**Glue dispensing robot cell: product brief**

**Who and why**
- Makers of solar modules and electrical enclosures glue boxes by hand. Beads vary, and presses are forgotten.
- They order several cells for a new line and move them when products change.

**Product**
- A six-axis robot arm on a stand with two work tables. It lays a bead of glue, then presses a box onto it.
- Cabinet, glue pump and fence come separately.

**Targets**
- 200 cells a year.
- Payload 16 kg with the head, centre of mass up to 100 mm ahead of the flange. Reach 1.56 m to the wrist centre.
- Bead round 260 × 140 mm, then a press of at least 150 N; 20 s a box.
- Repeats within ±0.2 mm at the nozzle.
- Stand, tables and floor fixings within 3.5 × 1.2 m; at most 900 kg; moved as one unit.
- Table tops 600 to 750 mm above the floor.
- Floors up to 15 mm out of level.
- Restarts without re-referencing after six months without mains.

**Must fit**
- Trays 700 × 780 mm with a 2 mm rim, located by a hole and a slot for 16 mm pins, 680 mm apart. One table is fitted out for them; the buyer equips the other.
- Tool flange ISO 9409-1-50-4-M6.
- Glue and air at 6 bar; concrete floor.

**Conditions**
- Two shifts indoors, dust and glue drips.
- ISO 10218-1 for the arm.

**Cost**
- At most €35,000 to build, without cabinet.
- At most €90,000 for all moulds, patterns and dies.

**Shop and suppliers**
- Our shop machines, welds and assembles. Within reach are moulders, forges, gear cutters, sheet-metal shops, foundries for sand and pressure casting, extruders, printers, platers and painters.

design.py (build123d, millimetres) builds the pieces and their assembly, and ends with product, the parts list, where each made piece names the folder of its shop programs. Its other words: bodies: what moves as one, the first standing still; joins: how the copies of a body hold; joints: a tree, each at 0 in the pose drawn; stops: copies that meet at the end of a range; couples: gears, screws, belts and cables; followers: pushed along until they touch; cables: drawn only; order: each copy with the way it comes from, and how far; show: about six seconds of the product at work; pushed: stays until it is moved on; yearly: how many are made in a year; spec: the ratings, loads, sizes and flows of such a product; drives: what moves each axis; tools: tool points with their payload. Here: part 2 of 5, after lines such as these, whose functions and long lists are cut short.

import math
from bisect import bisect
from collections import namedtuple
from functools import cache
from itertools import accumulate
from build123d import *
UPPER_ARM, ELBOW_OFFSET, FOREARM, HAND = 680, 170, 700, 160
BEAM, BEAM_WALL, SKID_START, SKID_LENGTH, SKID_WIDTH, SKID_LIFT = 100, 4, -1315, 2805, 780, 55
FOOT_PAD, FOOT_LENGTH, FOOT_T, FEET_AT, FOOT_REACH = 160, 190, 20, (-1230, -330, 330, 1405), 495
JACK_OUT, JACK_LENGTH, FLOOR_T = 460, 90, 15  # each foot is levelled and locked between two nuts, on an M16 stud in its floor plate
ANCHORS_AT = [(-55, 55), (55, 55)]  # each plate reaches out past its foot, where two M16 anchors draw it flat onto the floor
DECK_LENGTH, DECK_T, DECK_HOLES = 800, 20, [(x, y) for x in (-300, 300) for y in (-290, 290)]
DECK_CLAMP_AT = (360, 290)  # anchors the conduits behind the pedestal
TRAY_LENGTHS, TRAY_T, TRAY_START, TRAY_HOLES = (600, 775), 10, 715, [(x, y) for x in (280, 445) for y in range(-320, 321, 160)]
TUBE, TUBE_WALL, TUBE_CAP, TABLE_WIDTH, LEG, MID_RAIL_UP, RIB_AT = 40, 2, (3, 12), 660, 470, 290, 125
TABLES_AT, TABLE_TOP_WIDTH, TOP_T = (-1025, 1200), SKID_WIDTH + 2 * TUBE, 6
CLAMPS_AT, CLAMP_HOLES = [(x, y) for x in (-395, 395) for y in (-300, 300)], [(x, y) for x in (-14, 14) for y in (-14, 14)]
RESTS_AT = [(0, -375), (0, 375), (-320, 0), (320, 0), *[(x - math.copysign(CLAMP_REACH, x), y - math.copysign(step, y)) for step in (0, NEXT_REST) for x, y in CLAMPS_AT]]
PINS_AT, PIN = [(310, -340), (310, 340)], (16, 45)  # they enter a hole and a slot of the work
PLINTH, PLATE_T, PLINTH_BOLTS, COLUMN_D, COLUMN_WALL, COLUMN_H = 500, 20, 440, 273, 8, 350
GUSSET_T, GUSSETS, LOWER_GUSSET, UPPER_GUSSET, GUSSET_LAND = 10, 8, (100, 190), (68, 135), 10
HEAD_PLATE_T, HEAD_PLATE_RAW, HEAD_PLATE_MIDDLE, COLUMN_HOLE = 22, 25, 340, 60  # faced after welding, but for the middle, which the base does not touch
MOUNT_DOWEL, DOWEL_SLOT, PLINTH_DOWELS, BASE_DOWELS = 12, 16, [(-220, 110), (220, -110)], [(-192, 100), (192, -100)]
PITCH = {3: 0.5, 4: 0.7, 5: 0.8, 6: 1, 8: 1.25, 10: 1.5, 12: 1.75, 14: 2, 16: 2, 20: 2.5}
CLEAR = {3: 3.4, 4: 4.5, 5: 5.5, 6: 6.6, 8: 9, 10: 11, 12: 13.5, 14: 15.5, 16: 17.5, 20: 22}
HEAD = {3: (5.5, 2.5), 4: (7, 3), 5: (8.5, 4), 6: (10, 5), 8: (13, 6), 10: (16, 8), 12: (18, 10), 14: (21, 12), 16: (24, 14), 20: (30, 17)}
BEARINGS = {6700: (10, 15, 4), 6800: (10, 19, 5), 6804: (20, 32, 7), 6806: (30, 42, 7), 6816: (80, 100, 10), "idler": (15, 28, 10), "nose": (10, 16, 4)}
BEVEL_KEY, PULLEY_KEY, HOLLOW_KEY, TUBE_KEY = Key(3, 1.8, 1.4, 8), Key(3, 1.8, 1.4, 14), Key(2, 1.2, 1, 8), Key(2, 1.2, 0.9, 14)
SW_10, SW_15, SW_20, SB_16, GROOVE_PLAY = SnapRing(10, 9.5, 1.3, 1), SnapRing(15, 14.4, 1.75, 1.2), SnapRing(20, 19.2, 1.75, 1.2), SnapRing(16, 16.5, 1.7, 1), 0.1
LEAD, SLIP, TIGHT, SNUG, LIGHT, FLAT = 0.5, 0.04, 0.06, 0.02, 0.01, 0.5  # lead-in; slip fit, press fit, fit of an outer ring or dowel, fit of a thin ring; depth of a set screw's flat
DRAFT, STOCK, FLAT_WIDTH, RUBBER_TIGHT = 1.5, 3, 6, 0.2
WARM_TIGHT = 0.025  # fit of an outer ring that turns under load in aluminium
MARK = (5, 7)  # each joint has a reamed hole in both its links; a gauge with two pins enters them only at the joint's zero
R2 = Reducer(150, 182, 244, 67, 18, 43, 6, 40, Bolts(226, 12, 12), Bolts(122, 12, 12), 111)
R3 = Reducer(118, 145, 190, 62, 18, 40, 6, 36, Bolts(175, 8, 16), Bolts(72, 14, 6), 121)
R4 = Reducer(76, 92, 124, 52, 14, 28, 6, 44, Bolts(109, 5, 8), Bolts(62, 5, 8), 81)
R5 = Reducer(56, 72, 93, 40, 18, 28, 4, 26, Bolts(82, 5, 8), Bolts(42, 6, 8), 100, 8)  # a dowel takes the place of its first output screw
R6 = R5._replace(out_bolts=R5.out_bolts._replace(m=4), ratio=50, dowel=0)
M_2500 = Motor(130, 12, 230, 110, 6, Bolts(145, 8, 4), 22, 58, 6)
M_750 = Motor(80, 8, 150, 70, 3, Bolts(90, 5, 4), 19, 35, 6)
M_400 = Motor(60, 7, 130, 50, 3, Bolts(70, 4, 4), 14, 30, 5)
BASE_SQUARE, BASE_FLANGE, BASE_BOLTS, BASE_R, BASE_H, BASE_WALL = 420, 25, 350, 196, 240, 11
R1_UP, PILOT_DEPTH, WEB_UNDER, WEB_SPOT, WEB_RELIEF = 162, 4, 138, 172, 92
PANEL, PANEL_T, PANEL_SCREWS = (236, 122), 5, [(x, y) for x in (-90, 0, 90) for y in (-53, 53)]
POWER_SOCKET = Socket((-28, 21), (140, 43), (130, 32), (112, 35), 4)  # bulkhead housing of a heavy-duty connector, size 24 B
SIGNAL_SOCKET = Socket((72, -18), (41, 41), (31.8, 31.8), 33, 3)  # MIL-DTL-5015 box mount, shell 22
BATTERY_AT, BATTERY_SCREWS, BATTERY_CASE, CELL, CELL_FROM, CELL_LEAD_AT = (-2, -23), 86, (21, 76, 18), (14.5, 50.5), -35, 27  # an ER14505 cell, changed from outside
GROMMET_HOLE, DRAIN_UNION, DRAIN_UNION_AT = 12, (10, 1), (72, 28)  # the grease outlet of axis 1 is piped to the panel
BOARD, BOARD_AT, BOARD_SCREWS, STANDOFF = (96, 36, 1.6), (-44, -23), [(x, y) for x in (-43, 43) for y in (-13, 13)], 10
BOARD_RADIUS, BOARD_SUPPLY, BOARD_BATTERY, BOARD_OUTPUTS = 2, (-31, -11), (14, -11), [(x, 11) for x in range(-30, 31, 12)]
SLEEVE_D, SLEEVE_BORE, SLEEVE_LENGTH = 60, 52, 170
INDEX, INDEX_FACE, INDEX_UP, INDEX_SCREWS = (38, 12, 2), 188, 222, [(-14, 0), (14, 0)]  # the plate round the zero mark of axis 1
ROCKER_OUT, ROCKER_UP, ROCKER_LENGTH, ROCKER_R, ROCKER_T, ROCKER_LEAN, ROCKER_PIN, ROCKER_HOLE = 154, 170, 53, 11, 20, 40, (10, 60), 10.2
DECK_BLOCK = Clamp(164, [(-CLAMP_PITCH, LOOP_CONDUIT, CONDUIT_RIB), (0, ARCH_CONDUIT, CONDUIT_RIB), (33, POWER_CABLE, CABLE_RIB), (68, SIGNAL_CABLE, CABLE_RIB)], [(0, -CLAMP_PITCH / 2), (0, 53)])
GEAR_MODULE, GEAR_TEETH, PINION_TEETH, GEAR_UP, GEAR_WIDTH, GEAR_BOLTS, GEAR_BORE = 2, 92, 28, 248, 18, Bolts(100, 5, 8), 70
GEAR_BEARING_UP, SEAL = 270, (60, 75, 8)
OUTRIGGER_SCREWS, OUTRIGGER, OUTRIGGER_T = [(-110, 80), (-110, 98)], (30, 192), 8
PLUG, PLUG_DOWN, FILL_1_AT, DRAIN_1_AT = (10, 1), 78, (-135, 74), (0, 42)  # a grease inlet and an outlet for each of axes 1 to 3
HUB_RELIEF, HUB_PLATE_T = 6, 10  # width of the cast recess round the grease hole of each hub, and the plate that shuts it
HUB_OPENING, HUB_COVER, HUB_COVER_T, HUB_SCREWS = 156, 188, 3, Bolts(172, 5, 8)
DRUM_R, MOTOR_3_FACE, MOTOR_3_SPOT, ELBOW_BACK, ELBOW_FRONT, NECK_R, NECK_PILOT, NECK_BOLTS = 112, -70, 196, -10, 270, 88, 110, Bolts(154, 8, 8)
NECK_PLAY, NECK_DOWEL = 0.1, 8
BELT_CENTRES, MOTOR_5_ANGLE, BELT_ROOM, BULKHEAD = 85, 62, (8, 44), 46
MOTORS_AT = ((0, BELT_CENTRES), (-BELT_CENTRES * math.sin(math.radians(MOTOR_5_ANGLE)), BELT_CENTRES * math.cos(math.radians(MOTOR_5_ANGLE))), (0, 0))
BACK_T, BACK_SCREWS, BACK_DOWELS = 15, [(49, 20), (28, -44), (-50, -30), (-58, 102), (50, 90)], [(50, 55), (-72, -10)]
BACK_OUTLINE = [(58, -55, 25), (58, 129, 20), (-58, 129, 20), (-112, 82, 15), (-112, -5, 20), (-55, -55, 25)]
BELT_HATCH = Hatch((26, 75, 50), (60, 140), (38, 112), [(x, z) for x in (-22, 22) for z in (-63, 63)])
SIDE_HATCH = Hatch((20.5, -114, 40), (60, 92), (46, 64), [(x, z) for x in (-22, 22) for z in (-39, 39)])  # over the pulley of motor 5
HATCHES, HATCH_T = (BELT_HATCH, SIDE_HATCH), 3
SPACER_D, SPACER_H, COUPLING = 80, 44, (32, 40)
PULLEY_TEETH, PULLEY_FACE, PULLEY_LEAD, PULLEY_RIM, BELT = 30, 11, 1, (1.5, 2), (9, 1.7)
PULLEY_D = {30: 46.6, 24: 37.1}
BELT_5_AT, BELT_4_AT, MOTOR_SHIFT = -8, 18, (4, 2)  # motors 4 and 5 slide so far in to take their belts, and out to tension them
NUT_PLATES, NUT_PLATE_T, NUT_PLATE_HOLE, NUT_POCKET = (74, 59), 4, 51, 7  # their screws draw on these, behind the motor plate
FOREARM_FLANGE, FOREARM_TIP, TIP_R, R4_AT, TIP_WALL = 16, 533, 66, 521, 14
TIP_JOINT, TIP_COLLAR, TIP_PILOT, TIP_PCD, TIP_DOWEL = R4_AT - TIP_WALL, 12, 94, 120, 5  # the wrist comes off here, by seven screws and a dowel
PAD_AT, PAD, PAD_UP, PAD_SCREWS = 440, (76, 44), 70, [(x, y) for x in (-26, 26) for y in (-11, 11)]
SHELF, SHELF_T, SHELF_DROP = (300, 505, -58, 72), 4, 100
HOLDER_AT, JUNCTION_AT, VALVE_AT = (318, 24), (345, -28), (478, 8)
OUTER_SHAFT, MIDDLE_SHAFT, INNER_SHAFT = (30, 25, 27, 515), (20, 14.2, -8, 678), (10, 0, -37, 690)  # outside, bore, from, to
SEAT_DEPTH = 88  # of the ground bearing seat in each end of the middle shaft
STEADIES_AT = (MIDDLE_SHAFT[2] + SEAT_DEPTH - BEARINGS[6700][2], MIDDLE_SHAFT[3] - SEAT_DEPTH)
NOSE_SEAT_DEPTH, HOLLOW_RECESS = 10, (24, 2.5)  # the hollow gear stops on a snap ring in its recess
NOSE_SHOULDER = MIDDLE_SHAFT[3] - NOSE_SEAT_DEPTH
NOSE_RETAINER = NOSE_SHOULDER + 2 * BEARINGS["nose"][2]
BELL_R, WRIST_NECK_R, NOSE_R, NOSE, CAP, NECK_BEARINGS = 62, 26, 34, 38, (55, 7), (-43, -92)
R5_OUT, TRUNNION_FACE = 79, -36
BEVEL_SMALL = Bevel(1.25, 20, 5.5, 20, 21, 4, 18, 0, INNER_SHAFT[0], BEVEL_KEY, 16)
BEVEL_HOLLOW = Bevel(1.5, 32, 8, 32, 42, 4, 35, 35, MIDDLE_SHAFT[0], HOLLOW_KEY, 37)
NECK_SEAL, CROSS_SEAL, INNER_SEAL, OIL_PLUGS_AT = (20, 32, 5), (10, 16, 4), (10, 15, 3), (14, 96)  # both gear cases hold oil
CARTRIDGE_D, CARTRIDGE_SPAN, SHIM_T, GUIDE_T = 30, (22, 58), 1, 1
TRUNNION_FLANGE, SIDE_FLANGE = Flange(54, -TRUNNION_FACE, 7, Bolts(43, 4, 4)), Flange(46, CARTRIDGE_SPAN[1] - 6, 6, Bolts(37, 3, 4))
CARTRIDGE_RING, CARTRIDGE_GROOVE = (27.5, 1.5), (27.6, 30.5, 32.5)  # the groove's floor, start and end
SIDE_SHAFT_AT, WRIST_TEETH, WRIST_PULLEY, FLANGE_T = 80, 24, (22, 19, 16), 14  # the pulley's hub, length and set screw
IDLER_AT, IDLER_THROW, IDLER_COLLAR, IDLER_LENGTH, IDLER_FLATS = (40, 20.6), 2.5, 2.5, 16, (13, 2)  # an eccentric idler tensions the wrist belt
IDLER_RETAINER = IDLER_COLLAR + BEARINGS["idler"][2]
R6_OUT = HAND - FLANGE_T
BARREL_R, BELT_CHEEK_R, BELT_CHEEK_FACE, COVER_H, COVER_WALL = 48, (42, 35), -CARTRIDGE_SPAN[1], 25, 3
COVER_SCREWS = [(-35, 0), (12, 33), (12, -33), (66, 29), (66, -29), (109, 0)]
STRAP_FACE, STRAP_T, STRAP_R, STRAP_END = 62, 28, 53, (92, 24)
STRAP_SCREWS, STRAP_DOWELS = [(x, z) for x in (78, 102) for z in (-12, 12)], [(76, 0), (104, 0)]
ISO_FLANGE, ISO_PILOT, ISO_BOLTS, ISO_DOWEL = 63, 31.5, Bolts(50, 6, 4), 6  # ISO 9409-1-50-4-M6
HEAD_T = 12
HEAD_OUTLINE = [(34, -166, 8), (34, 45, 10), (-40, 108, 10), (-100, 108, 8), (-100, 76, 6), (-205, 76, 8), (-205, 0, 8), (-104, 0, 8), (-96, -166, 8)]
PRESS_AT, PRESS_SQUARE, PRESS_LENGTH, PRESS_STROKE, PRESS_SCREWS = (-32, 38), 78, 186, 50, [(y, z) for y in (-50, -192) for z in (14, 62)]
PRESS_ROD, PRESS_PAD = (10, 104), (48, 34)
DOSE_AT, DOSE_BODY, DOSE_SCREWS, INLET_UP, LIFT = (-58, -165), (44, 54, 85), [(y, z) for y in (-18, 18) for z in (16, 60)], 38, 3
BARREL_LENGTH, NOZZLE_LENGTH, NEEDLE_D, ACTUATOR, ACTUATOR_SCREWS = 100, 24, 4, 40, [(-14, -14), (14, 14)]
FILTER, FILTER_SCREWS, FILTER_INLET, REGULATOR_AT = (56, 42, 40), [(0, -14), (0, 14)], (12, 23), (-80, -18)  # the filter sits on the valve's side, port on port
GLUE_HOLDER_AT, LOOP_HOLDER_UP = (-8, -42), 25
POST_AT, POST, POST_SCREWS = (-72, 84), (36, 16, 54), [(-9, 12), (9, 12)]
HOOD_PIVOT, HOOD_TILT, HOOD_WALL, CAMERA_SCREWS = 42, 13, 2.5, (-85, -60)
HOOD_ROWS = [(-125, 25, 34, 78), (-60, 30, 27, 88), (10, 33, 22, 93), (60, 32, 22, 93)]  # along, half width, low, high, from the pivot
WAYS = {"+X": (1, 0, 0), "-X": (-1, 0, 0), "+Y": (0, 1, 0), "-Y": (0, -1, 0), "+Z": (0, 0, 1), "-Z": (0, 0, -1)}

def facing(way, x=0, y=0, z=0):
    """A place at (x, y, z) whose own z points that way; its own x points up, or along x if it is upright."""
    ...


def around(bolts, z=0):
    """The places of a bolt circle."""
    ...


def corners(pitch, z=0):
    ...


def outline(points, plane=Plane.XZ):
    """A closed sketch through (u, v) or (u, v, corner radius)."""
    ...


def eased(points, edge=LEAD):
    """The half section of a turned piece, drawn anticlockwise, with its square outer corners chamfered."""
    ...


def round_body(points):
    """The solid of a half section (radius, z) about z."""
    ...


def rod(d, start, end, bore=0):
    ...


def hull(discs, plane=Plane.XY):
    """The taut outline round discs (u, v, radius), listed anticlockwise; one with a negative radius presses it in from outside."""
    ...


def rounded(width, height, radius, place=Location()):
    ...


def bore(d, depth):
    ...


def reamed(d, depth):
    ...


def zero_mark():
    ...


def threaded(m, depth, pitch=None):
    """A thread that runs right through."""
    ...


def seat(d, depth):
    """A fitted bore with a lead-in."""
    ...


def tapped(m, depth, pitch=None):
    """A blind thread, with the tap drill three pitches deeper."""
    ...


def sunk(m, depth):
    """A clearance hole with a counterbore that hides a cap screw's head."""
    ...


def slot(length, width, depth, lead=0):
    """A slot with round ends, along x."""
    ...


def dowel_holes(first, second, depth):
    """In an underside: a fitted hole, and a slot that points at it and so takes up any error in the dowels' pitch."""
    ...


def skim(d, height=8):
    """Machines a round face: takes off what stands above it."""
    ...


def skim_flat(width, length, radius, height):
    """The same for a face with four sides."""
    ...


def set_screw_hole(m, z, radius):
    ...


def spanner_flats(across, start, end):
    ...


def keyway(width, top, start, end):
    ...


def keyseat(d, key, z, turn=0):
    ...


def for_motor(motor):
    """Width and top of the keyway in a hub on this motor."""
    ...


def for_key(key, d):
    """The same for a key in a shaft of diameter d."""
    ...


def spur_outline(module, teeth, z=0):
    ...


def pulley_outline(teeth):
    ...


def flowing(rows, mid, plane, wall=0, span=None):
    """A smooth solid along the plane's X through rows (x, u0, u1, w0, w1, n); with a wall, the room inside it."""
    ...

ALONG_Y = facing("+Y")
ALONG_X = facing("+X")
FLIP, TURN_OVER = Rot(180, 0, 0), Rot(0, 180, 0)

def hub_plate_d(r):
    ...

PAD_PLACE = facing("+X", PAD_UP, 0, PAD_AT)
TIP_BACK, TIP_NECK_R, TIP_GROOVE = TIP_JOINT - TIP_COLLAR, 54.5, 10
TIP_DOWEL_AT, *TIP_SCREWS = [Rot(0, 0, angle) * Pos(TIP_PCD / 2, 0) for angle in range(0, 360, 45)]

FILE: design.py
@cache
def forearm_skin():
    """Along z, parted at x = 0."""
    back, flange = ELBOW_FRONT - STOCK, ELBOW_FRONT + FOREARM_FLANGE + STOCK
    with BuildPart() as part:
        revolve(outline([(0, back - 6), (NECK_PILOT / 2 + STOCK, back - 6), (NECK_PILOT / 2 + STOCK, back), (NECK_R + STOCK, back), (NECK_R + STOCK, flange), (68, flange), (68, flange + STOCK),
                         (53, 440, 300), (53, TIP_BACK - 9), (TIP_R, TIP_BACK - STOCK), (TIP_R, TIP_JOINT + STOCK), (0, TIP_JOINT + STOCK)]), Axis.Z)
        extrude(rounded(PAD[0] + 4, PAD[1] + 4, 10, PAD_PLACE * Pos(0, 0, -24)), 24 + STOCK, taper=4)
    return part.part


@cache
def forearm_rooms():
    mouth = TIP_PILOT / 2 - STOCK
    return round_body([(0, ELBOW_FRONT - 60), (47, ELBOW_FRONT - 60), (47, 284, 10), (57, 306, 20), (mouth, 440, 300), (mouth, TIP_JOINT + 45), (0, TIP_JOINT + 45)])


def make_forearm():
    flange, spigot = ELBOW_FRONT + FOREARM_FLANGE, (NECK_PILOT - NECK_PLAY) / 2
    with BuildPart() as part:
        add(forearm_skin())
        add(forearm_rooms(), mode=Mode.SUBTRACT)
        revolve(outline([(0, 240), (100, 240), (100, flange + 6), (68, flange + 6), (68, flange), (NECK_R, flange), (NECK_R, ELBOW_FRONT + LEAD), (NECK_R - LEAD, ELBOW_FRONT), (spigot, ELBOW_FRONT),
                         (spigot, ELBOW_FRONT - 6 + LEAD), (spigot - LEAD, ELBOW_FRONT - 6), (0, ELBOW_FRONT - 6)]), Axis.Z, mode=Mode.SUBTRACT)
        add(rod(2 * TIP_R + 4, TIP_BACK - TIP_GROOVE, TIP_BACK, 2 * TIP_NECK_R), mode=Mode.SUBTRACT)
        with Locations(Pos(0, 0, TIP_JOINT)):
            skim(2 * TIP_R + 4)
            seat(TIP_PILOT, PILOT_DEPTH + 1)
            with Locations(*TIP_SCREWS):
                bore(CLEAR[5], TIP_COLLAR)
            with Locations(TIP_DOWEL_AT):
                reamed(TIP_DOWEL + SNUG, TIP_COLLAR)
        with Locations(*around(NECK_BOLTS, flange)):
            bore(CLEAR[NECK_BOLTS.m], FOREARM_FLANGE)
        with Locations((0, NECK_BOLTS.pcd / 2, flange)):
            reamed(NECK_DOWEL + SNUG, FOREARM_FLANGE)
        with Locations(PAD_PLACE):
            skim(100, STOCK + 1)
            with Locations(*PAD_SCREWS):
                tapped(6, 12)
    return part.part


def make_tip_flange():
    """Is screwed to the output of reducer 4 on the bench, and then from outside to the forearm."""
    spigot, hole, recess, floor = (TIP_PILOT - SLIP) / 2, R4.bore / 2 + 2, (R4.flange_d - 3) / 2, R4_AT + PILOT_DEPTH
    with BuildPart() as part:
        revolve(outline(eased([(hole, TIP_JOINT), (spigot - 5, TIP_JOINT), (spigot - 5, TIP_JOINT - PILOT_DEPTH), (spigot, TIP_JOINT - PILOT_DEPTH), (spigot, TIP_JOINT), (TIP_R, TIP_JOINT), (TIP_R, FOREARM_TIP),
                               (recess, FOREARM_TIP), (recess, floor), (R4.out_d / 2, floor), (R4.out_d / 2, R4_AT), (hole, R4_AT)])), Axis.Z)
        with Locations(*[p * FLIP for p in around(R4.out_bolts, TIP_JOINT)]):
            bore(CLEAR[R4.out_bolts.m], TIP_WALL)
        with Locations(*[Pos(0, 0, TIP_JOINT) * p * FLIP for p in TIP_SCREWS]):
            tapped(5, 13.5)
        with Locations(Pos(0, 0, TIP_JOINT) * TIP_DOWEL_AT * FLIP):
            reamed(TIP_DOWEL - SNUG, 8)
        with Locations(facing("+X", TIP_R, 0, R4_AT)):
            zero_mark()
    return part.part


BELL_FACE, R5_SEAT, R6_SEAT = R4_AT + R4.flange_to - FOREARM, R5_OUT - R5.flange_to, R6_OUT - R6.flange_to
OIL_PLUGS = [Pos(x, 0, r) for x, r in zip(OIL_PLUGS_AT, (NOSE_R, BARREL_R))]
OIL_PLUG_SUNK = 2  # in the sloping barrel, so that all of its thread bears


@cache
def wrist_skin():
    """Parted at z = 0: bell, neck and gear case, with a boss to each side."""
    with BuildPart() as part:
        with Locations(ALONG_X):
            add(round_body([(0, BELL_FACE - STOCK), (BELL_R, BELL_FACE - STOCK), (BELL_R, -127, 14), (WRIST_NECK_R + 1, -97, 16), (WRIST_NECK_R, -48, 10), (NOSE_R, -32, 10), (NOSE_R, NOSE + 2), (0, NOSE + 2)]))
        with Locations(ALONG_Y):
            add(round_body([(0, TRUNNION_FACE - STOCK), (TRUNNION_FLANGE.d / 2 + 0.5, TRUNNION_FACE - STOCK), (TRUNNION_FLANGE.d / 2 + 2, -12), (33, 8), (33, 22, 5), (47, 34, 5), (47, R5_SEAT + 2), (0, R5_SEAT + 2)]))
    return part.part


@cache
def wrist_rooms():
    with BuildPart() as part:
        with Locations(ALONG_X):
            add(round_body([(0, BELL_FACE - 35), (43, BELL_FACE - 35), (43, -127, 3), (20, -106, 4), (12, -104), (12, -40), (17, -40), (17, -27), (24.5, -27), (24.5, NOSE + 35), (0, NOSE + 35)]))
        with Locations(ALONG_Y):
            add(round_body([(0, 0), (24, 0), (24, 41), (33, 41), (33, R5_SEAT + 35), (0, R5_SEAT + 35)]))
    return part.part


def make_wrist_housing():
    _, outside, width = BEARINGS[6804]
    with BuildPart() as part:
        add(wrist_skin())
        add(wrist_rooms(), mode=Mode.SUBTRACT)
        with Locations(facing("-X", BELL_FACE)):
            skim(2 * BELL_R + 4)
            seat(R4.case_d, R4.length - R4.flange_to + 1)
            reamed(outside - SNUG, NECK_BEARINGS[1] - BELL_FACE)
            bore(outside - 4, NECK_BEARINGS[1] - BELL_FACE + 24)
            with Locations(*around(R4.case_bolts)):
                tapped(R4.case_bolts.m, 12.5)
        with Locations(facing("+X", NOSE)):
            skim(2 * NOSE_R + 4, 12)
            seat(*CAP)
            bore(CAP[0] - 2, NOSE + 30)
            bore(40, NOSE - NECK_BEARINGS[0])
        with Locations(facing("+X", NECK_BEARINGS[0])):
            seat(outside - SNUG, width)
            bore(outside - 4, 27)
        with Locations(facing("+Y", y=R5_SEAT)):
            skim(100)
            seat(R5.case_d, R5.length - R5.flange_to + 1)
            bore(54, R5_SEAT - 8)
            with Locations(*around(R5.case_bolts)):
                tapped(R5.case_bolts.m, 11.5)
        with Locations(facing("-Y", y=TRUNNION_FACE)):
            skim(TRUNNION_FLANGE.d + 8)
            seat(CARTRIDGE_D, 18)
            with Locations(*around(TRUNNION_FLANGE.bolts)):
                tapped(TRUNNION_FLANGE.bolts.m, 8.6)
        with Locations(OIL_PLUGS[0]):
            threaded(PLUG[0], 10, PLUG[1])
        with Locations((BELL_FACE + 8, 0, BELL_R), (0, R5_SEAT - 7, 47)):
            zero_mark()
    return part.part


def belt_cheek(y, inset=0):
    return hull([(0, 0, BELT_CHEEK_R[0] - inset), (SIDE_SHAFT_AT, 0, BELT_CHEEK_R[1] - inset)], Plane.XZ.offset(-y))


@cache
def tilt_skin():
    """Parted at z = 0: the barrel of axis 6 and the cheek that carries the wrist belt."""
    face = BELT_CHEEK_FACE - 2
    with BuildPart() as part:
        extrude(belt_cheek(-40), 30, dir=(0, -1, 0))
        extrude(outline([(-46.5, -45), (-44.5, 0), (-46.5, 45), (face, 45), (face - 2, 0), (face, -45)], Plane.YZ), 130, both=True, mode=Mode.INTERSECT)
        with Locations(ALONG_X):
            add(round_body([(0, 55), (19, 56, 6), (43, 78, 14), (BARREL_R, 96, 30), (BARREL_R, R6_SEAT + 2), (0, R6_SEAT + 2)]))
        with Locations(facing("+Y", SIDE_SHAFT_AT + 4)):
            add(rod(54, -50, -10))
        extrude(rounded(50, 46, 8, Pos(STRAP_END[0] - 2, STRAP_FACE + STOCK + 1 - 23, 0)), 22, both=True, taper=3)
    return part.part


@cache
def tilt_rooms():
    return ALONG_X * round_body([(0, 64), (18, 64, 6), (18, 100, 3), (33, R6_OUT - R6.length + 2), (33, R6_SEAT + 50), (0, R6_SEAT + 50)])


def make_tilt_body():
    with BuildPart() as part:
        add(tilt_skin())
        add(tilt_rooms(), mode=Mode.SUBTRACT)
        with Locations(facing("+X", R6_SEAT)):
            skim(2 * BARREL_R + 4)
            seat(R6.case_d, R6.length - R6.flange_to + 1)
            with Locations(*around(R6.case_bolts)):
                tapped(R6.case_bolts.m, 11.5)
        with Locations(facing("-Y", SIDE_SHAFT_AT / 2, BELT_CHEEK_FACE)):
            skim(180)
        with Locations(facing("-Y", 0, BELT_CHEEK_FACE)):
            seat(BEARINGS[6806][1] - SNUG, BEARINGS[6806][2])
            bore(38, 16)
        with Locations(facing("-Y", SIDE_SHAFT_AT, BELT_CHEEK_FACE)):
            bore(SIDE_FLANGE.d + 1, SIDE_FLANGE.thick)
        with Locations(facing("-Y", SIDE_SHAFT_AT, -SIDE_FLANGE.start)):
            seat(CARTRIDGE_D, 44)
            with Locations(*around(SIDE_FLANGE.bolts)):
                tapped(SIDE_FLANGE.bolts.m, 8.5)
        with Locations(*[facing("-Y", x, BELT_CHEEK_FACE, z) for x, z in COVER_SCREWS]):
            tapped(4, 11.5)
        with Locations(facing("+Y", STRAP_END[0] - 2, STRAP_FACE)):
            skim(72)
        with Locations(*[facing("+Y", x, STRAP_FACE, z) for x, z in STRAP_SCREWS]):
            tapped(6, 15.5)
        with Locations(*[facing("+Y", x, STRAP_FACE, z) for x, z in STRAP_DOWELS]):
            reamed(5 - SNUG, 9)
        with Locations(facing("-Y", IDLER_AT[0] + IDLER_THROW, BELT_CHEEK_FACE, IDLER_AT[1])):
            threaded(5, 13)
        with Locations(OIL_PLUGS[1]):
            tapped(PLUG[0], 10 + OIL_PLUG_SUNK, PLUG[1])
            bore(6, 33)
        with Locations(facing("-Z", R6_SEAT - 8, 0, -BARREL_R)):
            zero_mark()
    return part.part


# ================================================================ skid, tables and pedestal
def square_tube(size, wall, length):
    """Along z, from 0."""
    with BuildPart() as part:
        with BuildSketch():
            RectangleRounded(size, size, 2 * wall)
            RectangleRounded(size - 2 * wall, size - 2 * wall, wall, mode=Mode.SUBTRACT)
        extrude(amount=length)
    return part.part


def flat_plate(width, height, thickness, radius, holes=()):
    """holes: (diameter, places)."""
    with BuildPart() as part:
        with BuildSketch():
            RectangleRounded(width, height, radius)
            for d, places in holes:
                with Locations(*places):
                    Circle(d / 2, mode=Mode.SUBTRACT)
        extrude(amount=thickness)
    return part.part


def make_skid_beam():
    return square_tube(BEAM, BEAM_WALL, SKID_LENGTH)


def make_cross_member():
    return square_tube(BEAM, BEAM_WALL, SKID_WIDTH - 2 * BEAM)


FOOT_MIDDLE = FOOT_REACH - FOOT_LENGTH / 2


def make_foot():
    return flat_plate(FOOT_PAD, FOOT_LENGTH, FOOT_T, 4, [(CLEAR[16], [(0, JACK_OUT - FOOT_MIDDLE)])])


def make_floor_plate():
    return flat_plate(FOOT_PAD, FOOT_PAD, FLOOR_T, 4, [(16, [(0, 0)]), (CLEAR[16], ANCHORS_AT)])


DECK_CLAMP_SCREWS = [(DECK_CLAMP_AT[0] + x, DECK_CLAMP_AT[1] + y) for x, y in DECK_BLOCK.screws]


def make_deck():
    return flat_plate(DECK_LENGTH, SKID_WIDTH - 20, DECK_T, 4, [(16, corners(PLINTH_BOLTS)), (15, DECK_HOLES), (MOUNT_DOWEL - SNUG, PLINTH_DOWELS), (6, DECK_CLAMP_SCREWS)])


def tray(length):
    """Its holes are measured from the end of the skid."""
    return flat_plate(length, SKID_WIDTH - 20, TRAY_T, 4, [(14, [(x - length / 2, y) for x, y in TRAY_HOLES])])


def make_left_tray():
    return tray(TRAY_LENGTHS[0])


def make_right_tray():
    return tray(TRAY_LENGTHS[1])


def make_table_leg():
    return square_tube(TUBE, TUBE_WALL, LEG)


def make_short_rail():
    return square_tube(TUBE, TUBE_WALL, TABLE_WIDTH - 2 * TUBE)


def make_long_rail():
    return square_tube(TUBE, TUBE_WALL, SKID_WIDTH - 2 * TUBE)


def make_top_bearer():
    return square_tube(TUBE, TUBE_WALL, SKID_WIDTH)


def make_table_top():
    with BuildPart() as part:
        with BuildSketch():
            RectangleRounded(TABLE_TOP_WIDTH + 10, SKID_WIDTH + 10, 5)
            RectangleRounded(TABLE_WIDTH - 2 * TUBE + 10, SKID_WIDTH - 2 * TUBE + 10, 5, mode=Mode.SUBTRACT)
            with Locations(*CLAMPS_AT), Locations(*CLAMP_HOLES):
                Circle(5 / 2, mode=Mode.SUBTRACT)
            with Locations(*RESTS_AT, *PINS_AT):
                Circle(6 / 2, mode=Mode.SUBTRACT)
        extrude(amount=TOP_T)
    return part.part


def make_plinth_plate():
    with BuildPart() as part:
        add(flat_plate(PLINTH, PLINTH, PLATE_T, 12, [(CLEAR[16], corners(PLINTH_BOLTS)), (COLUMN_HOLE, [(0, 0)])]))
        dowel_holes(*PLINTH_DOWELS, PLATE_T)
    return part.part


def make_head_plate():
    with BuildPart() as part:
        add(flat_plate(BASE_SQUARE + 6, BASE_SQUARE + 6, HEAD_PLATE_T, 25, [(COLUMN_HOLE, [(0, 0)])]))
        add(rod(HEAD_PLATE_MIDDLE, HEAD_PLATE_T, HEAD_PLATE_RAW, COLUMN_HOLE))
        with Locations(*corners(BASE_BOLTS, HEAD_PLATE_T)):
            threaded(20, HEAD_PLATE_T)
        with Locations(*[(*p, HEAD_PLATE_T) for p in BASE_DOWELS]):
            seat(MOUNT_DOWEL - SNUG, 16)
    return part.part


def make_column():
    with BuildPart() as part:
        with BuildSketch():
            Circle(COLUMN_D / 2)
            Circle(COLUMN_D / 2 - COLUMN_WALL, mode=Mode.SUBTRACT)
        extrude(amount=COLUMN_H)
    return part.part


def gusset(out, up):
    with BuildPart() as part:
        extrude(outline([(GUSSET_LAND, 0), (out, 0), (out, GUSSET_LAND), (GUSSET_LAND, up), (0, up), (0, GUSSET_LAND)], Plane.XY), GUSSET_T)
    return part.part


def make_lower_gusset():
    return gusset(*LOWER_GUSSET)


def make_upper_gusset():
    return gusset(*UPPER_GUSSET)


# ================================================================ base and axes 1 to 3
def socket_screws(s, at=None):
    u, v = at or s.at
    return [(u + x * s.pitch[0] / 2, v + y * s.pitch[1] / 2) for x in (-1, 1) for y in (-1, 1)]


CELL_GROMMET_AT = (BATTERY_AT[0] + CELL_LEAD_AT, BATTERY_AT[1])


def make_connector_panel():
    battery = [(BATTERY_AT[0] + x * BATTERY_SCREWS / 2, BATTERY_AT[1]) for x in (-1, 1)]
    holes = [(CLEAR[5], PANEL_SCREWS), *[(s.m, socket_screws(s)) for s in (POWER_SOCKET, SIGNAL_SOCKET)], (SIGNAL_SOCKET.hole, [SIGNAL_SOCKET.at]),
             (3, battery + [(BOARD_AT[0] + x, BOARD_AT[1] + y) for x, y in BOARD_SCREWS]), (GROMMET_HOLE, [CELL_GROMMET_AT]), (DRAIN_UNION[0], [DRAIN_UNION_AT])]
    with BuildPart() as part:
        add(flat_plate(*PANEL, PANEL_T, 8, holes))
        extrude(rounded(*POWER_SOCKET.hole, 3, Pos(*POWER_SOCKET.at)), PANEL_T, mode=Mode.SUBTRACT)
    return part.part


def make_backup_board():
    return flat_plate(*BOARD, BOARD_RADIUS, [(3.2, BOARD_SCREWS)])


def make_index_plate():
    return flat_plate(*INDEX, 1.5, [(CLEAR[3], INDEX_SCREWS), (MARK[0] + 1, [(0, 0)])])


def make_stop_rocker():
    """The lug presses it straight onto the flank of its pocket, so that its pin only guides it."""
    with BuildPart() as part:
        with BuildSketch():
            with Locations((ROCKER_LENGTH / 2, 0)):
                SlotCenterToCenter(ROCKER_LENGTH, 2 * ROCKER_R)
            Circle(ROCKER_HOLE / 2, mode=Mode.SUBTRACT)
        extrude(amount=ROCKER_T)
    return part.part


def make_cable_sleeve():
    r, seat_end = SLEEVE_D / 2, R1_UP - WEB_UNDER
    with BuildPart() as part:
        revolve(outline(eased([(SLEEVE_BORE / 2, -5), (r + 4, -5), (r + 4, 0), (r + TIGHT / 2, 0), (r + TIGHT / 2, seat_end), (r - 0.05, seat_end + 1), (r - 0.05, SLEEVE_LENGTH), (SLEEVE_BORE / 2, SLEEVE_LENGTH)], 1)), Axis.Z)
    return part.part


def make_centre_gear():
    journal, shoulder = (BEARINGS[6816][0] + LIGHT) / 2, GEAR_BEARING_UP - GEAR_UP
    with BuildPart() as part:
        extrude(spur_outline(GEAR_MODULE, GEAR_TEETH), GEAR_WIDTH)
        revolve(outline([(0, GEAR_WIDTH), (journal + 3, GEAR_WIDTH), (journal + 3, shoulder), (journal, shoulder), (journal, shoulder + 10 - LEAD), (journal - LEAD, shoulder + 10), (0, shoulder + 10)]), Axis.Z)
        with Locations(facing("-Z")):
            seat(GEAR_BORE, shoulder + 10)
        with Locations(*around(GEAR_BOLTS, GEAR_WIDTH)):
            sunk(GEAR_BOLTS.m, GEAR_WIDTH)
    return part.part


PINION_HUB, PINION_SCREW_AT = (44, 14), 27


def make_motor_pinion():
    width = GEAR_WIDTH + 2
    with BuildPart() as part:
        extrude(spur_outline(GEAR_MODULE, PINION_TEETH), width)
        revolve(outline([(0, width), (PINION_HUB[0] / 2, width), (PINION_HUB[0] / 2, width + PINION_HUB[1] - LEAD), (PINION_HUB[0] / 2 - LEAD, width + PINION_HUB[1]), (0, width + PINION_HUB[1])]), Axis.Z)
        with Locations(Pos(0, 0, width + PINION_HUB[1])):
            seat(M_2500.shaft, width + PINION_HUB[1])
        keyway(*for_motor(M_2500), 0, width + PINION_HUB[1])
        set_screw_hole(6, PINION_SCREW_AT, PINION_HUB[0] / 2)
    return part.part


def make_outrigger():
    """Holds the harness conduit clear of the upper arm."""
    width, length = OUTRIGGER
    first = OUTRIGGER_SCREWS[0][1] - 10 + length / 2
    return flat_plate(width, length, OUTRIGGER_T, 8, [(CLEAR[6], [(0, y - first) for _, y in OUTRIGGER_SCREWS]), (8, [(0, length / 2 - 17)])])


def hub_plate(r):
    """Spreads the screws' preload over the aluminium and shuts the grease room; its plug also lets a key reach the input screw."""
    with BuildPart() as part:
        with BuildSketch():
            Circle(hub_plate_d(r) / 2)
            Circle(PLUG[0] / 2, mode=Mode.SUBTRACT)
            with Locations(*around(r.out_bolts)):
                Circle(CLEAR[r.out_bolts.m] / 2, mode=Mode.SUBTRACT)
        extrude(amount=HUB_PLATE_T)
    return part.part


def make_shoulder_plate():
    return hub_plate(R2)


def make_elbow_plate():
    return hub_plate(R3)


def make_hub_cover():
    with BuildPart() as part:
        with BuildSketch():
            Circle(HUB_COVER / 2)
            with Locations(*around(HUB_SCREWS)):
                Circle(CLEAR[HUB_SCREWS.m] / 2, mode=Mode.SUBTRACT)
        extrude(amount=HUB_COVER_T)
    return part.part

# ================================================================ wrist drives behind the elbow
BELT_MOTORS = list(zip((M_750, M_400), MOTORS_AT, NUT_PLATES))


def make_motor_plate():
    """x and y of the piece are y and z of the elbow; the motors sit on z = 0."""
    with BuildPart() as part:
        extrude(outline(BACK_OUTLINE, Plane.XY), BACK_T)
        for motor, at, nut in BELT_MOTORS:
            way, travel = Vector(at) / BELT_CENTRES, sum(MOTOR_SHIFT)
            middle = Vector(at) + way * (travel / 2 - MOTOR_SHIFT[0])
            along_belt = Plane(middle, x_dir=way, z_dir=WAYS["-Z"]).location
            with Locations(along_belt):
                slot(motor.pilot + 1 + travel, motor.pilot + 1, BACK_T)
            with Locations(*[Pos(p.position) * along_belt for p in around(motor.bolts)]):
                slot(CLEAR[motor.bolts.m] + travel, CLEAR[motor.bolts.m], BACK_T - NUT_POCKET)
            with Locations(middle + (0, 0, BACK_T - NUT_POCKET)):  # guides the nut plate along the belt
                skim_flat(*(nut + 1 + round(travel * abs(v)) for v in (way.X, way.Y)), 5, NUT_POCKET)
        with Locations(facing("-Z")):
            seat(M_400.pilot, BACK_T)
            with Locations(*around(M_400.bolts)):
                threaded(M_400.bolts.m, BACK_T)
        with Locations(*[facing("-Z", *p) for p in BACK_SCREWS]):
            sunk(6, BACK_T)
        with Locations(*[facing("-Z", *p) for p in BACK_DOWELS]):
            reamed(8 + SNUG, BACK_T)
    return part.part


def nut_plate(motor, _, size):
    return flat_plate(size, size, NUT_PLATE_T, 5, [(NUT_PLATE_HOLE, [(0, 0)]), (motor.bolts.m, around(motor.bolts))])


def make_motor_4_nut_plate():
    return nut_plate(*BELT_MOTORS[0])


def make_motor_5_nut_plate():
    return nut_plate(*BELT_MOTORS[1])


COUPLING_HUB, COUPLING_SLIT, COUPLING_SEAT, COUPLING_OFFSET, SPACER_HOLE, SPACER_SPOT = 13, 1, 4, 11, 8, 35
SPACER_HOLE_AT = COUPLING_HUB / 2
COUPLING_SCREWS = [facing("+X", COUPLING_SEAT, -COUPLING_OFFSET, z) for z in (SPACER_HOLE_AT, COUPLING[1] - SPACER_HOLE_AT)]
SPACER_PLUG = facing("+X", SPACER_SPOT, COUPLING_OFFSET, SPACER_HOLE_AT)


def make_motor_spacer():
    pilot, r = M_400.pilot / 2, SPACER_D / 2
    with BuildPart() as part:
        revolve(outline(eased([(pilot - 4, -4), (pilot - SLIP / 2, -4), (pilot - SLIP / 2, 0), (r, 0), (r, SPACER_H), (pilot, SPACER_H), (pilot, SPACER_H - 5), (pilot - 4, SPACER_H - 5)])), Axis.Z)
        with Locations(*around(M_400.bolts, SPACER_H)):
            bore(CLEAR[M_400.bolts.m], SPACER_H)
        with Locations(SPACER_PLUG):  # way in for the coupling's clamp screw
            skim(2 * SPACER_HOLE)
            bore(SPACER_HOLE, SPACER_SPOT - 10)
    return part.part


def pulley(inside, hub_d, length, screw_at, way, teeth=PULLEY_TEETH, screw=5):
    """Track from z = 0, then a rim and the hub; inside is the bore's half section from the hub's end down, and way its keyway."""
    track = PULLEY_D[teeth] / 2
    rim, hub = track + PULLEY_RIM[0], PULLEY_FACE + PULLEY_RIM[1]
    with BuildPart() as part:
        extrude(pulley_outline(teeth), PULLEY_FACE)
        revolve(outline([(track - PULLEY_LEAD, 0), (rim, 0), (rim, PULLEY_LEAD + PULLEY_RIM[0])]), Axis.Z, mode=Mode.SUBTRACT)
        revolve(outline([(0, PULLEY_FACE), (rim, PULLEY_FACE), (rim, hub), (hub_d / 2, hub), (hub_d / 2, length - LEAD), (hub_d / 2 - LEAD, length), (0, length)]), Axis.Z)
        revolve(outline([(0, length), (inside[0][0] + LEAD, length), (inside[0][0], length - LEAD), *inside[1:-1], (inside[-1][0], LEAD), (inside[-1][0] + LEAD, 0), (0, 0)]), Axis.Z, mode=Mode.SUBTRACT)
        keyway(*way, 0, length)
        set_screw_hole(screw, screw_at, hub_d / 2)
    return part.part


MOTOR_FACE = ELBOW_BACK - BACK_T
PULLEY_4, PULLEY_5, OUTER_PULLEY, MIDDLE_PULLEY = (36, 47, 40), (30, 23, 18), (44, 27, 21), (36, 25, 20)  # hub, length, set screw


def make_motor_4_pulley():
    return pulley([(M_750.shaft / 2, PULLEY_4[1]), (M_750.shaft / 2, 0)], *PULLEY_4, for_motor(M_750))


def make_motor_5_pulley():
    return pulley([(M_400.shaft / 2, PULLEY_5[1]), (M_400.shaft / 2, 0)], *PULLEY_5, for_motor(M_400))


def make_outer_pulley():
    """Sits on the end of the outer shaft, and grips the rear bearing of the middle shaft."""
    r, seat_r, floor = OUTER_SHAFT[0] / 2, (BEARINGS[6804][1] - WARM_TIGHT) / 2, BEARINGS[6804][2]
    step = OUTER_SHAFT[2] - BELT_4_AT
    return pulley([(r, OUTER_PULLEY[1]), (r, step), (r - 1, step), (r - 1, floor), (seat_r, floor), (seat_r, 0)], *OUTER_PULLEY, for_key(TUBE_KEY, OUTER_SHAFT[0]))


def make_middle_pulley():
    return pulley([(MIDDLE_SHAFT[0] / 2, MIDDLE_PULLEY[1]), (MIDDLE_SHAFT[0] / 2, 0)], *MIDDLE_PULLEY, for_key(TUBE_KEY, MIDDLE_SHAFT[0]))


def groove_span(ring, z):
    return z - GROOVE_PLAY / 2, z + ring.thick + GROOVE_PLAY / 2


def shaft(sizes, flats, keys, rings=(), seats=()):
    """Ground shafting. The keys carry the torque; set screws on the flats, a quarter turn from them, hold the hubs in their places."""
    d, bore_d, start, end = sizes
    r = d / 2 - 0.01
    with BuildPart() as part:
        revolve(outline([(bore_d / 2, start), (r - LEAD, start), (r, start + LEAD), (r, end - LEAD), (r - LEAD, end), (bore_d / 2, end)]), Axis.Z)
        with Locations(*[(d - FLAT, 0, z) for z in flats]):
            Box(d, d, FLAT_WIDTH, mode=Mode.SUBTRACT)
        for key in keys:
            keyseat(d, *key)
        for bearing_seat in seats:
            add(rod(*bearing_seat), mode=Mode.SUBTRACT)
        for ring, z in rings:
            add(rod(max(ring.d, ring.groove), *groove_span(ring, z), min(ring.d, ring.groove)), mode=Mode.SUBTRACT)
    return part.part


R4_SOCKET, R4_SCREW_AT, R4_KEY_AT, TUBE_KEY_AT = (30, 24), -22, -18, 9
COUPLING_AT = MOTOR_FACE - COUPLING[1]
BELT_6_AT, SHAFT_END = CARTRIDGE_SPAN[1] + SHIM_T + GUIDE_T, FOREARM - INNER_SHAFT[3]
CROSS_SHAFT, STEADY_SEAT, NOSE_SEAT = (10, 0, SHAFT_END, BELT_6_AT + WRIST_PULLEY[1]), BEARINGS[6700][1] + SNUG, BEARINGS["nose"][1] + SNUG
Shaft = namedtuple("Shaft", "sizes flats keys rings seats", defaults=[(), ()])
OUTER = Shaft(OUTER_SHAFT, [BELT_4_AT + OUTER_PULLEY[2], R4_AT + R4_SCREW_AT], [(TUBE_KEY, OUTER_SHAFT[2] + TUBE_KEY_AT), (TUBE_KEY, R4_AT + R4_KEY_AT)])
MIDDLE = Shaft(MIDDLE_SHAFT, [BELT_5_AT + MIDDLE_PULLEY[2], FOREARM - BEVEL_HOLLOW.screw_at], [(TUBE_KEY, MIDDLE_SHAFT[2] + TUBE_KEY_AT), (HOLLOW_KEY, FOREARM - BEVEL_HOLLOW.key_at, 180)],
               [(SW_20, MIDDLE_SHAFT[3] - HOLLOW_RECESS[1]), (SB_16, NOSE_RETAINER)],
               [(STEADY_SEAT, MIDDLE_SHAFT[2], MIDDLE_SHAFT[2] + SEAT_DEPTH), (STEADY_SEAT, STEADIES_AT[1], MIDDLE_SHAFT[3]), (NOSE_SEAT, NOSE_SHOULDER, MIDDLE_SHAFT[3])])
INNER = Shaft(INNER_SHAFT, [FOREARM - BEVEL_SMALL.screw_at], [(BEVEL_KEY, FOREARM - BEVEL_SMALL.key_at, 180)], [(SW_10, NOSE_SHOULDER - SW_10.thick)])
SHORT = Shaft(CROSS_SHAFT, [BEVEL_SMALL.screw_at, BELT_6_AT + WRIST_PULLEY[2]], [(BEVEL_KEY, BEVEL_SMALL.key_at), (PULLEY_KEY, BELT_6_AT + WRIST_PULLEY[1] / 2)])


def make_outer_shaft():
    return shaft(*OUTER)


def make_middle_shaft():
    return shaft(*MIDDLE)


def make_inner_shaft():
    return shaft(*INNER)


def make_cross_shaft():
    return shaft(*SHORT)


def hatch(h):
    return flat_plate(*h.size, HATCH_T, 8, [(CLEAR[4], h.screws)])


def make_belt_hatch():
    return hatch(BELT_HATCH)


def make_side_hatch():
    return hatch(SIDE_HATCH)


SHELF_RADIUS, VALVE_SCREWS, JUNCTION_SCREWS = 5, [(-16, 0), (16, 0)], [(0, -22), (0, 22)]


def make_valve_shelf():
    """Lies on the forearm's pad (z = 0) and hangs down its side; x is measured from axis 3."""
    start, end, far, near = SHELF
    bend = near - SHELF_T - SHELF_RADIUS
    with BuildPart() as part:
        extrude(outline([(start, far, 8), (PAD_AT - 60, far, 8), (PAD_AT - 30, -26), (end, -26, 8), (end, bend), (PAD_AT + 10, bend), (PAD_AT + 10, bend - 10, 3), (PAD_AT - 60, bend - 22), (start, bend - 22, 8)], Plane.XY), SHELF_T)
        with BuildSketch(Plane.YZ.offset(PAD_AT + 10)):
            with Locations((bend, -SHELF_RADIUS)):
                Circle(SHELF_RADIUS + SHELF_T)
                Circle(SHELF_RADIUS, mode=Mode.SUBTRACT)
                Rectangle(20, 20, align=Align.MIN, mode=Mode.INTERSECT)
        extrude(amount=end - PAD_AT - 10)
        extrude(outline([(PAD_AT + 10, -SHELF_RADIUS), (PAD_AT + 10, -SHELF_DROP, 8), (end, -SHELF_DROP, 8), (end, -SHELF_RADIUS)], Plane.XZ.offset(-near)), SHELF_T, dir=(0, -1, 0))
        with Locations(*[(PAD_AT + x, y, SHELF_T) for x, y in PAD_SCREWS]):
            bore(CLEAR[6], SHELF_T)
        with Locations((*HOLDER_AT, SHELF_T)):
            bore(CLEAR[8], SHELF_T)
        with Locations(*[(JUNCTION_AT[0] + x, JUNCTION_AT[1] + y, SHELF_T) for x, y in JUNCTION_SCREWS]):
            threaded(4, SHELF_T)
        with Locations(*[facing("+Y", VALVE_AT[0] + x, near, VALVE_AT[1] - PAD_UP + z) for x, z in VALVE_SCREWS]):
            threaded(4, SHELF_T)
    return part.part


# ================================================================ wrist
def cartridge(flange):
    """Carries a cross shaft on two bearings."""
    (start, end), rim, top = CARTRIDGE_SPAN, flange.d / 2, flange.start + flange.thick
    outside, width, middle = BEARINGS[6800][1] - LIGHT, BEARINGS[6800][2], CROSS_SEAL[1] / 2
    spigot, journal = (CARTRIDGE_D - SNUG) / 2, (BEARINGS[6806][0] + LIGHT) / 2
    trunnion = [(journal, top), (journal, end)] if top < end else []
    with BuildPart() as part:
        revolve(outline(eased([(outside / 2, start), (spigot, start), (spigot, flange.start), (rim, flange.start), (rim, top), *trunnion,
                               (outside / 2, end), (outside / 2, end - width), (middle, end - width), (middle, start + width), (outside / 2, start + width)], 0.4)), Axis.Z)
        add(rod(CARTRIDGE_D, *CARTRIDGE_GROOVE[1:], CARTRIDGE_GROOVE[0]), mode=Mode.SUBTRACT)
        with Locations(*around(flange.bolts, top)):
            sunk(flange.bolts.m, flange.thick)
    return part.part


def make_bearing_cartridge():
    """Sits in the wrist housing, and is also the trunnion of axis 5."""
    return cartridge(TRUNNION_FLANGE)


def make_side_cartridge():
    return cartridge(SIDE_FLANGE)


def make_wrist_pulley():
    return pulley([(CROSS_SHAFT[0] / 2, WRIST_PULLEY[1]), (CROSS_SHAFT[0] / 2, 0)], *WRIST_PULLEY, for_key(PULLEY_KEY, CROSS_SHAFT[0]), teeth=WRIST_TEETH, screw=4)


def make_belt_guide():
    """The inner flange of a wrist pulley, which keeps the belt off the casting."""
    with BuildPart() as part:
        with BuildSketch():
            Circle(PULLEY_D[WRIST_TEETH] / 2 + PULLEY_RIM[0])
            Circle(CROSS_SHAFT[0] / 2 + 0.1, mode=Mode.SUBTRACT)
        extrude(amount=GUIDE_T)
    return part.part


def make_idler_bush():
    """Carries the idler between a collar and a snap ring; a spanner turns it about its screw, which then clamps it."""
    r = (BEARINGS["idler"][0] + LIGHT) / 2
    with BuildPart() as part:
        revolve(outline(eased([(0, 0), (r + 1.2, 0), (r + 1.2, IDLER_COLLAR), (r, IDLER_COLLAR), (r, IDLER_LENGTH), (0, IDLER_LENGTH)], 0.3)), Axis.Z)
        add(rod(2 * r, *groove_span(SW_15, IDLER_RETAINER), SW_15.groove), mode=Mode.SUBTRACT)
        spanner_flats(IDLER_FLATS[0], IDLER_LENGTH - IDLER_FLATS[1], IDLER_LENGTH)
        with Locations((IDLER_THROW, 0, IDLER_LENGTH)):
            bore(CLEAR[5], IDLER_LENGTH)
    return part.part


COVER_POCKET, IDLER_POCKET, IDLER_POCKET_AT = [(0, 0, 26), (SIDE_SHAFT_AT, 0, 23)], 34, (IDLER_AT[0], IDLER_AT[1] - 1)


def make_belt_cover():
    with BuildPart() as part:
        extrude(hull([(0, 0, BELT_CHEEK_R[0]), (SIDE_SHAFT_AT, 0, BELT_CHEEK_R[1])]), COVER_H)
        chamfer(part.edges().group_by(Axis.Z)[-1], 1)
        extrude(hull(COVER_POCKET), COVER_H - COVER_WALL, mode=Mode.SUBTRACT)
        with Locations(IDLER_POCKET_AT):
            add(rod(IDLER_POCKET, 0, COVER_H - COVER_WALL), mode=Mode.SUBTRACT)
        with Locations(*[(x, y, COVER_H) for x, y in COVER_SCREWS]):
            bore(CLEAR[4], COVER_H)
    return part.part


def make_drive_strap():
    """Joins the output of reducer 5 to the tilting body, and hoods the reducer's flange; z = 0 lies on the body."""
    floor = R5_OUT - STRAP_FACE
    with BuildPart() as part:
        extrude(hull([(0, 0, STRAP_R), (STRAP_END[0], 0, STRAP_END[1])]), STRAP_T)
        chamfer(part.edges().group_by(Axis.Z)[-1], 3)
        with Locations(facing("-Z")):
            seat(R5.flange_d + 4, floor - 3)
        with Locations(facing("-Z", z=floor - 3)):
            seat(R5.out_d, 3)
        dowel, *bolts = around(R5.out_bolts, STRAP_T)
        with Locations(dowel):
            reamed(R5.dowel + SNUG, STRAP_T - floor)
        with Locations(*bolts):
            sunk(R5.out_bolts.m, STRAP_T)
        with Locations(*[(x, y, STRAP_T) for x, y in STRAP_SCREWS]):
            sunk(6, STRAP_T)
        with Locations(*[facing("-Z", x, y) for x, y in STRAP_DOWELS]):
            reamed(5 + SNUG, 9)
        with Locations(facing("-Y", 0, -STRAP_R, floor + 3.5)):
            zero_mark()
    return part.part


def make_tool_flange():
    """ISO 9409-1-50-4-M6 on its face; z = 0 lies on the output of reducer 6."""
    r = ISO_FLANGE / 2 - 0.01
    with BuildPart() as part:
        revolve(outline(eased([(0, 0), (R6.out_d / 2, 0), (R6.out_d / 2, -3), (r, -3), (r, FLANGE_T), (ISO_PILOT / 2, FLANGE_T), (ISO_PILOT / 2, FLANGE_T - 6), (0, FLANGE_T - 6)])), Axis.Z)
        with Locations(*around(R6.out_bolts, FLANGE_T)):
            sunk(R6.out_bolts.m, FLANGE_T)
        with Locations(*around(ISO_BOLTS, FLANGE_T)):
            tapped(ISO_BOLTS.m, 9.5)
        with Locations((ISO_BOLTS.pcd / 2, 0, FLANGE_T)):
            reamed(ISO_DOWEL + LIGHT, 8)  # 6 H7
        with Locations(facing("-X", -ISO_FLANGE / 2, 0, 4)):
            zero_mark()
    return part.part


def make_centring_disc():
    with BuildPart() as part:
        revolve(outline(eased([(8, 0), (ISO_PILOT / 2 - SLIP / 2, 0), (ISO_PILOT / 2 - SLIP / 2, 10.5), (8, 10.5)])), Axis.Z)
    return part.part


REGULATOR_SCREWS = [(-14, 0), (14, 0)]
LOOP_HOLDER_PLACE = Pos(HEAD_OUTLINE[0][0], LOOP_HOLDER_UP, HEAD_T / 2) * Rot(0, 90, 0) * Rot(0, 0, 90)
shifted = lambda at, points: [(at[0] + u, at[1] + v) for u, v in points]


def make_tool_plate():
    """x and y of the piece are y and z of the head."""
    with BuildPart() as part:
        extrude(outline(HEAD_OUTLINE, Plane.XY), HEAD_T)
        with Locations(facing("-Z")):
            seat(ISO_PILOT, 5)
        with Locations(facing("-Z", 0, ISO_BOLTS.pcd / 2)):
            reamed(ISO_DOWEL - SNUG, HEAD_T)
        with Locations(*around(ISO_BOLTS, HEAD_T)):
            bore(CLEAR[ISO_BOLTS.m], HEAD_T)
        with Locations(Pos(0, 0, HEAD_T)):
            with Locations(*PRESS_SCREWS):
                bore(CLEAR[8], HEAD_T)
            with Locations(*shifted(DOSE_AT, DOSE_SCREWS), *shifted(POST_AT, POST_SCREWS), *shifted(REGULATOR_AT, REGULATOR_SCREWS)):
                threaded(5, HEAD_T)
            with Locations(GLUE_HOLDER_AT):
                threaded(8, HEAD_T)
        with Locations(LOOP_HOLDER_PLACE):
            tapped(6, 12)
    return part.part


ROD_SEAL, GLAND_DEPTH, CHAMBER_TOP, INLET = (4, 10, 5), 10, 58, (10, 1)
GLAND, SEAL_RING_T = (16, 13, 4.5, 3), 1.5  # outside, room for the piston rod, hole, floor
BARREL_STUB, BARREL_SOCKET, BARREL_FLATS, NOZZLE_FLATS = 19.5, 19.5, (21, 10), (13, 1.5)
RING_RECESS, RING_SEATS = 1, (20.5, 16)  # counterbores that centre the two sealing rings
BARREL_AT = RING_RECESS - SEAL_RING_T
NOZZLE_AT = 2 * BARREL_AT - BARREL_LENGTH
FILTER_PLACE = facing("+Y", 0, DOSE_BODY[1] / 2, INLET_UP)


def make_valve_body():
    deep, wide, high = DOSE_BODY
    with BuildPart() as part:
        Box(deep, wide, high, align=(Align.CENTER, Align.CENTER, Align.MIN))
        with Locations(facing("-Z")):
            bore(RING_SEATS[0], RING_RECESS)
            tapped(16, BARREL_STUB + 3)
            bore(8, CHAMBER_TOP)
        with Locations(Pos(0, 0, high)):
            bore(GLAND[0], GLAND_DEPTH)
            reamed(ROD_SEAL[1], GLAND_DEPTH + ROD_SEAL[2])
            reamed(NEEDLE_D + 0.1, high - CHAMBER_TOP)
            with Locations(*ACTUATOR_SCREWS):
                tapped(4, 11.5)
        with Locations(FILTER_PLACE):
            bore(6, wide / 2)
            with Locations(*FILTER_SCREWS):
                tapped(5, 12)
        with Locations(*[facing("+X", deep / 2, y, z) for y, z in DOSE_SCREWS]):
            sunk(5, deep)
    return part.part


def make_seal_gland():
    """Lies between the needle's seal and its cylinder, so that the glue can't push the seal out."""
    outside, room, hole, floor = GLAND
    r = outside / 2 - 0.05
    with BuildPart() as part:
        revolve(outline([(hole / 2, 0), (r - LEAD, 0), (r, LEAD), (r, GLAND_DEPTH), (room / 2, GLAND_DEPTH), (room / 2, floor), (hole / 2, floor)]), Axis.Z)
    return part.part


def make_barrel():
    """Screws into the valve body from its shoulder at z = 0 and takes the nozzle at its foot, each on a sealing ring."""
    end = -BARREL_LENGTH
    floor, socket, drilled = end + RING_RECESS, end + BARREL_SOCKET, end + BARREL_SOCKET + 3 * PITCH[12]
    with BuildPart() as part:
        revolve(outline(eased([(6, end), (12, end), (12, -28), (10, -26), (10, 0), (6.5, 0), (6.5, 3), (8, 3), (8, BARREL_STUB - 1.3), (6.7, BARREL_STUB),
                               (4, BARREL_STUB), (4, drilled), (5.125, drilled), (5.125, socket), (6, socket)], 0.4)), Axis.Z)
        revolve(outline([(0, end), (RING_SEATS[1] / 2, end), (RING_SEATS[1] / 2, floor), (6.4, floor), (6, floor + 0.4), (0, floor + 0.4)]), Axis.Z, mode=Mode.SUBTRACT)
        spanner_flats(BARREL_FLATS[0], end, end + BARREL_FLATS[1])
    return part.part


NOZZLE_BORE, NOZZLE_SEAT = 2.5, 17


def make_nozzle():
    with BuildPart() as part:
        revolve(outline([(NOZZLE_BORE / 2, -NOZZLE_LENGTH), (2.2, -NOZZLE_LENGTH), (4, -14), (4, -9), (8, -6), (8, 0), (4.75, 0), (4.75, 3), (6, 3), (6, NOZZLE_SEAT - 1), (5, NOZZLE_SEAT),
                         (3, NOZZLE_SEAT), (NOZZLE_BORE / 2, NOZZLE_SEAT - 3 + NOZZLE_BORE / 2)]), Axis.Z)
        spanner_flats(NOZZLE_FLATS[0], -NOZZLE_LENGTH, -NOZZLE_FLATS[1])
    return part.part


NEEDLE_TIP = NOZZLE_AT + NOZZLE_SEAT - 3 + 0.75
NEEDLE_LENGTH, NEEDLE_THREAD = DOSE_BODY[2] + 2 - NEEDLE_TIP, 8


def make_needle():
    r = NEEDLE_D / 2
    with BuildPart() as part:
        revolve(outline([(0, 0), (0.75, 0), (r, r - 0.75), (r, NEEDLE_LENGTH - LEAD), (r - LEAD, NEEDLE_LENGTH), (0, NEEDLE_LENGTH)]), Axis.Z)
    return part.part


def make_press_rod():
    d, length = PRESS_ROD
    with BuildPart() as part:
        revolve(outline(eased([(0, -14), (d / 2, -14), (d / 2, -2.5), (3.9, -2.5), (3.9, 0), (8, 0), (8, 10), (d / 2, 13), (d / 2, length - 12), (7, length - 10), (7, length),
                               (3, length), (3, length + 2), (4, length + 2), (4, length + 12), (0, length + 12)])), Axis.Z)
        with Locations(facing("+Y", 0, 8, 5)):  # for a tommy bar
            bore(4, 16)
    return part.part


def make_press_pad():
    r, length = PRESS_PAD[0] / 2, PRESS_PAD[1]
    with BuildPart() as part:
        revolve(outline([(4, 0), (r - 9, 0), (r - 7, 2), (r, length - 12), (r, length - 4), (r - 4, length), (0, length), (0, 18), (3.375, 18), (3.375, 14), (4, 14)]), Axis.Z)
    return part.part


def make_camera_post():
    width, thick, high = POST
    with BuildPart() as part:
        extrude(outline([(-width / 2, 0, 3), (width / 2, 0, 3), (width / 2 - 3, high, 12), (3 - width / 2, high, 12)], Plane.XY), thick)
        with Locations(*[(x, y, thick) for x, y in POST_SCREWS]):
            sunk(5, thick)
        with Locations((0, HOOD_PIVOT, thick)):
            threaded(8, thick)
    return part.part


CAMERA_UP, LUG_AT, LUG_T = 42, -4, 10


def make_camera_hood():
    """Along x from its pivot, z up; open toward -x."""
    rows = [(x, low, high, -half, half, 5) for x, half, low, high in HOOD_ROWS]
    plane = Plane((0, 0, 0), x_dir=(1, 0, 0), z_dir=(0, -1, 0))
    with BuildPart() as part:
        add(flowing(rows, 0, plane))
        extrude(outline([(-16, -13, 12), (16, -13, 12), (18, 18, 10), (34, 30), (-34, 32), (-18, 18, 10)], Plane.XZ.offset(-LUG_AT)), LUG_T, dir=(0, -1, 0))
        add(flowing(rows, 0, plane, HOOD_WALL, (rows[0][0] - 1, rows[-1][0] - HOOD_WALL)), mode=Mode.SUBTRACT)
        with Locations((sum(CAMERA_SCREWS) / 2, 0, CAMERA_UP)):
            Box(44, 22, 17, align=(Align.CENTER, Align.CENTER, Align.MAX))
        with Locations(*[(x, 0, CAMERA_UP) for x in CAMERA_SCREWS]):
            bore(CLEAR[4], 20)
        with Locations(facing("+Y", y=LUG_AT)):
            bore(CLEAR[8], LUG_T)
        with Locations(facing("+X", rows[-1][0], 0, CAMERA_UP + 15)):
            bore(GROMMET_HOLE, 8)  # for the camera's cable
    return part.part


# ================================================================ bought parts
@cache
def cap_screw(m, length):
    d, key = HEAD[m]
    with BuildPart() as part:
        revolve(outline([(0, -length), (m / 2 - 0.075 * m, -length), (m / 2, 0.075 * m - length), (m / 2, 0), (d / 2, 0), (d / 2, 0.9 * m), (d / 2 - 0.09 * m, m), (0, m)]), Axis.Z)
        with BuildSketch(Plane.XY.offset(m)):
            RegularPolygon(key / 2, 6, major_radius=False)
        extrude(amount=-0.55 * m, mode=Mode.SUBTRACT)
    return part.part


@cache
def set_screw(m, length):
    with BuildPart() as part:
        revolve(outline([(0, -length), (0.35 * m, -length), (m / 2, 0.15 * m - length), (m / 2, 0), (0, 0)]), Axis.Z)
        with BuildSketch():
            RegularPolygon(m / 4, 6, major_radius=False)
        extrude(amount=-min(0.4 * length, m / 2), mode=Mode.SUBTRACT)
    return part.part
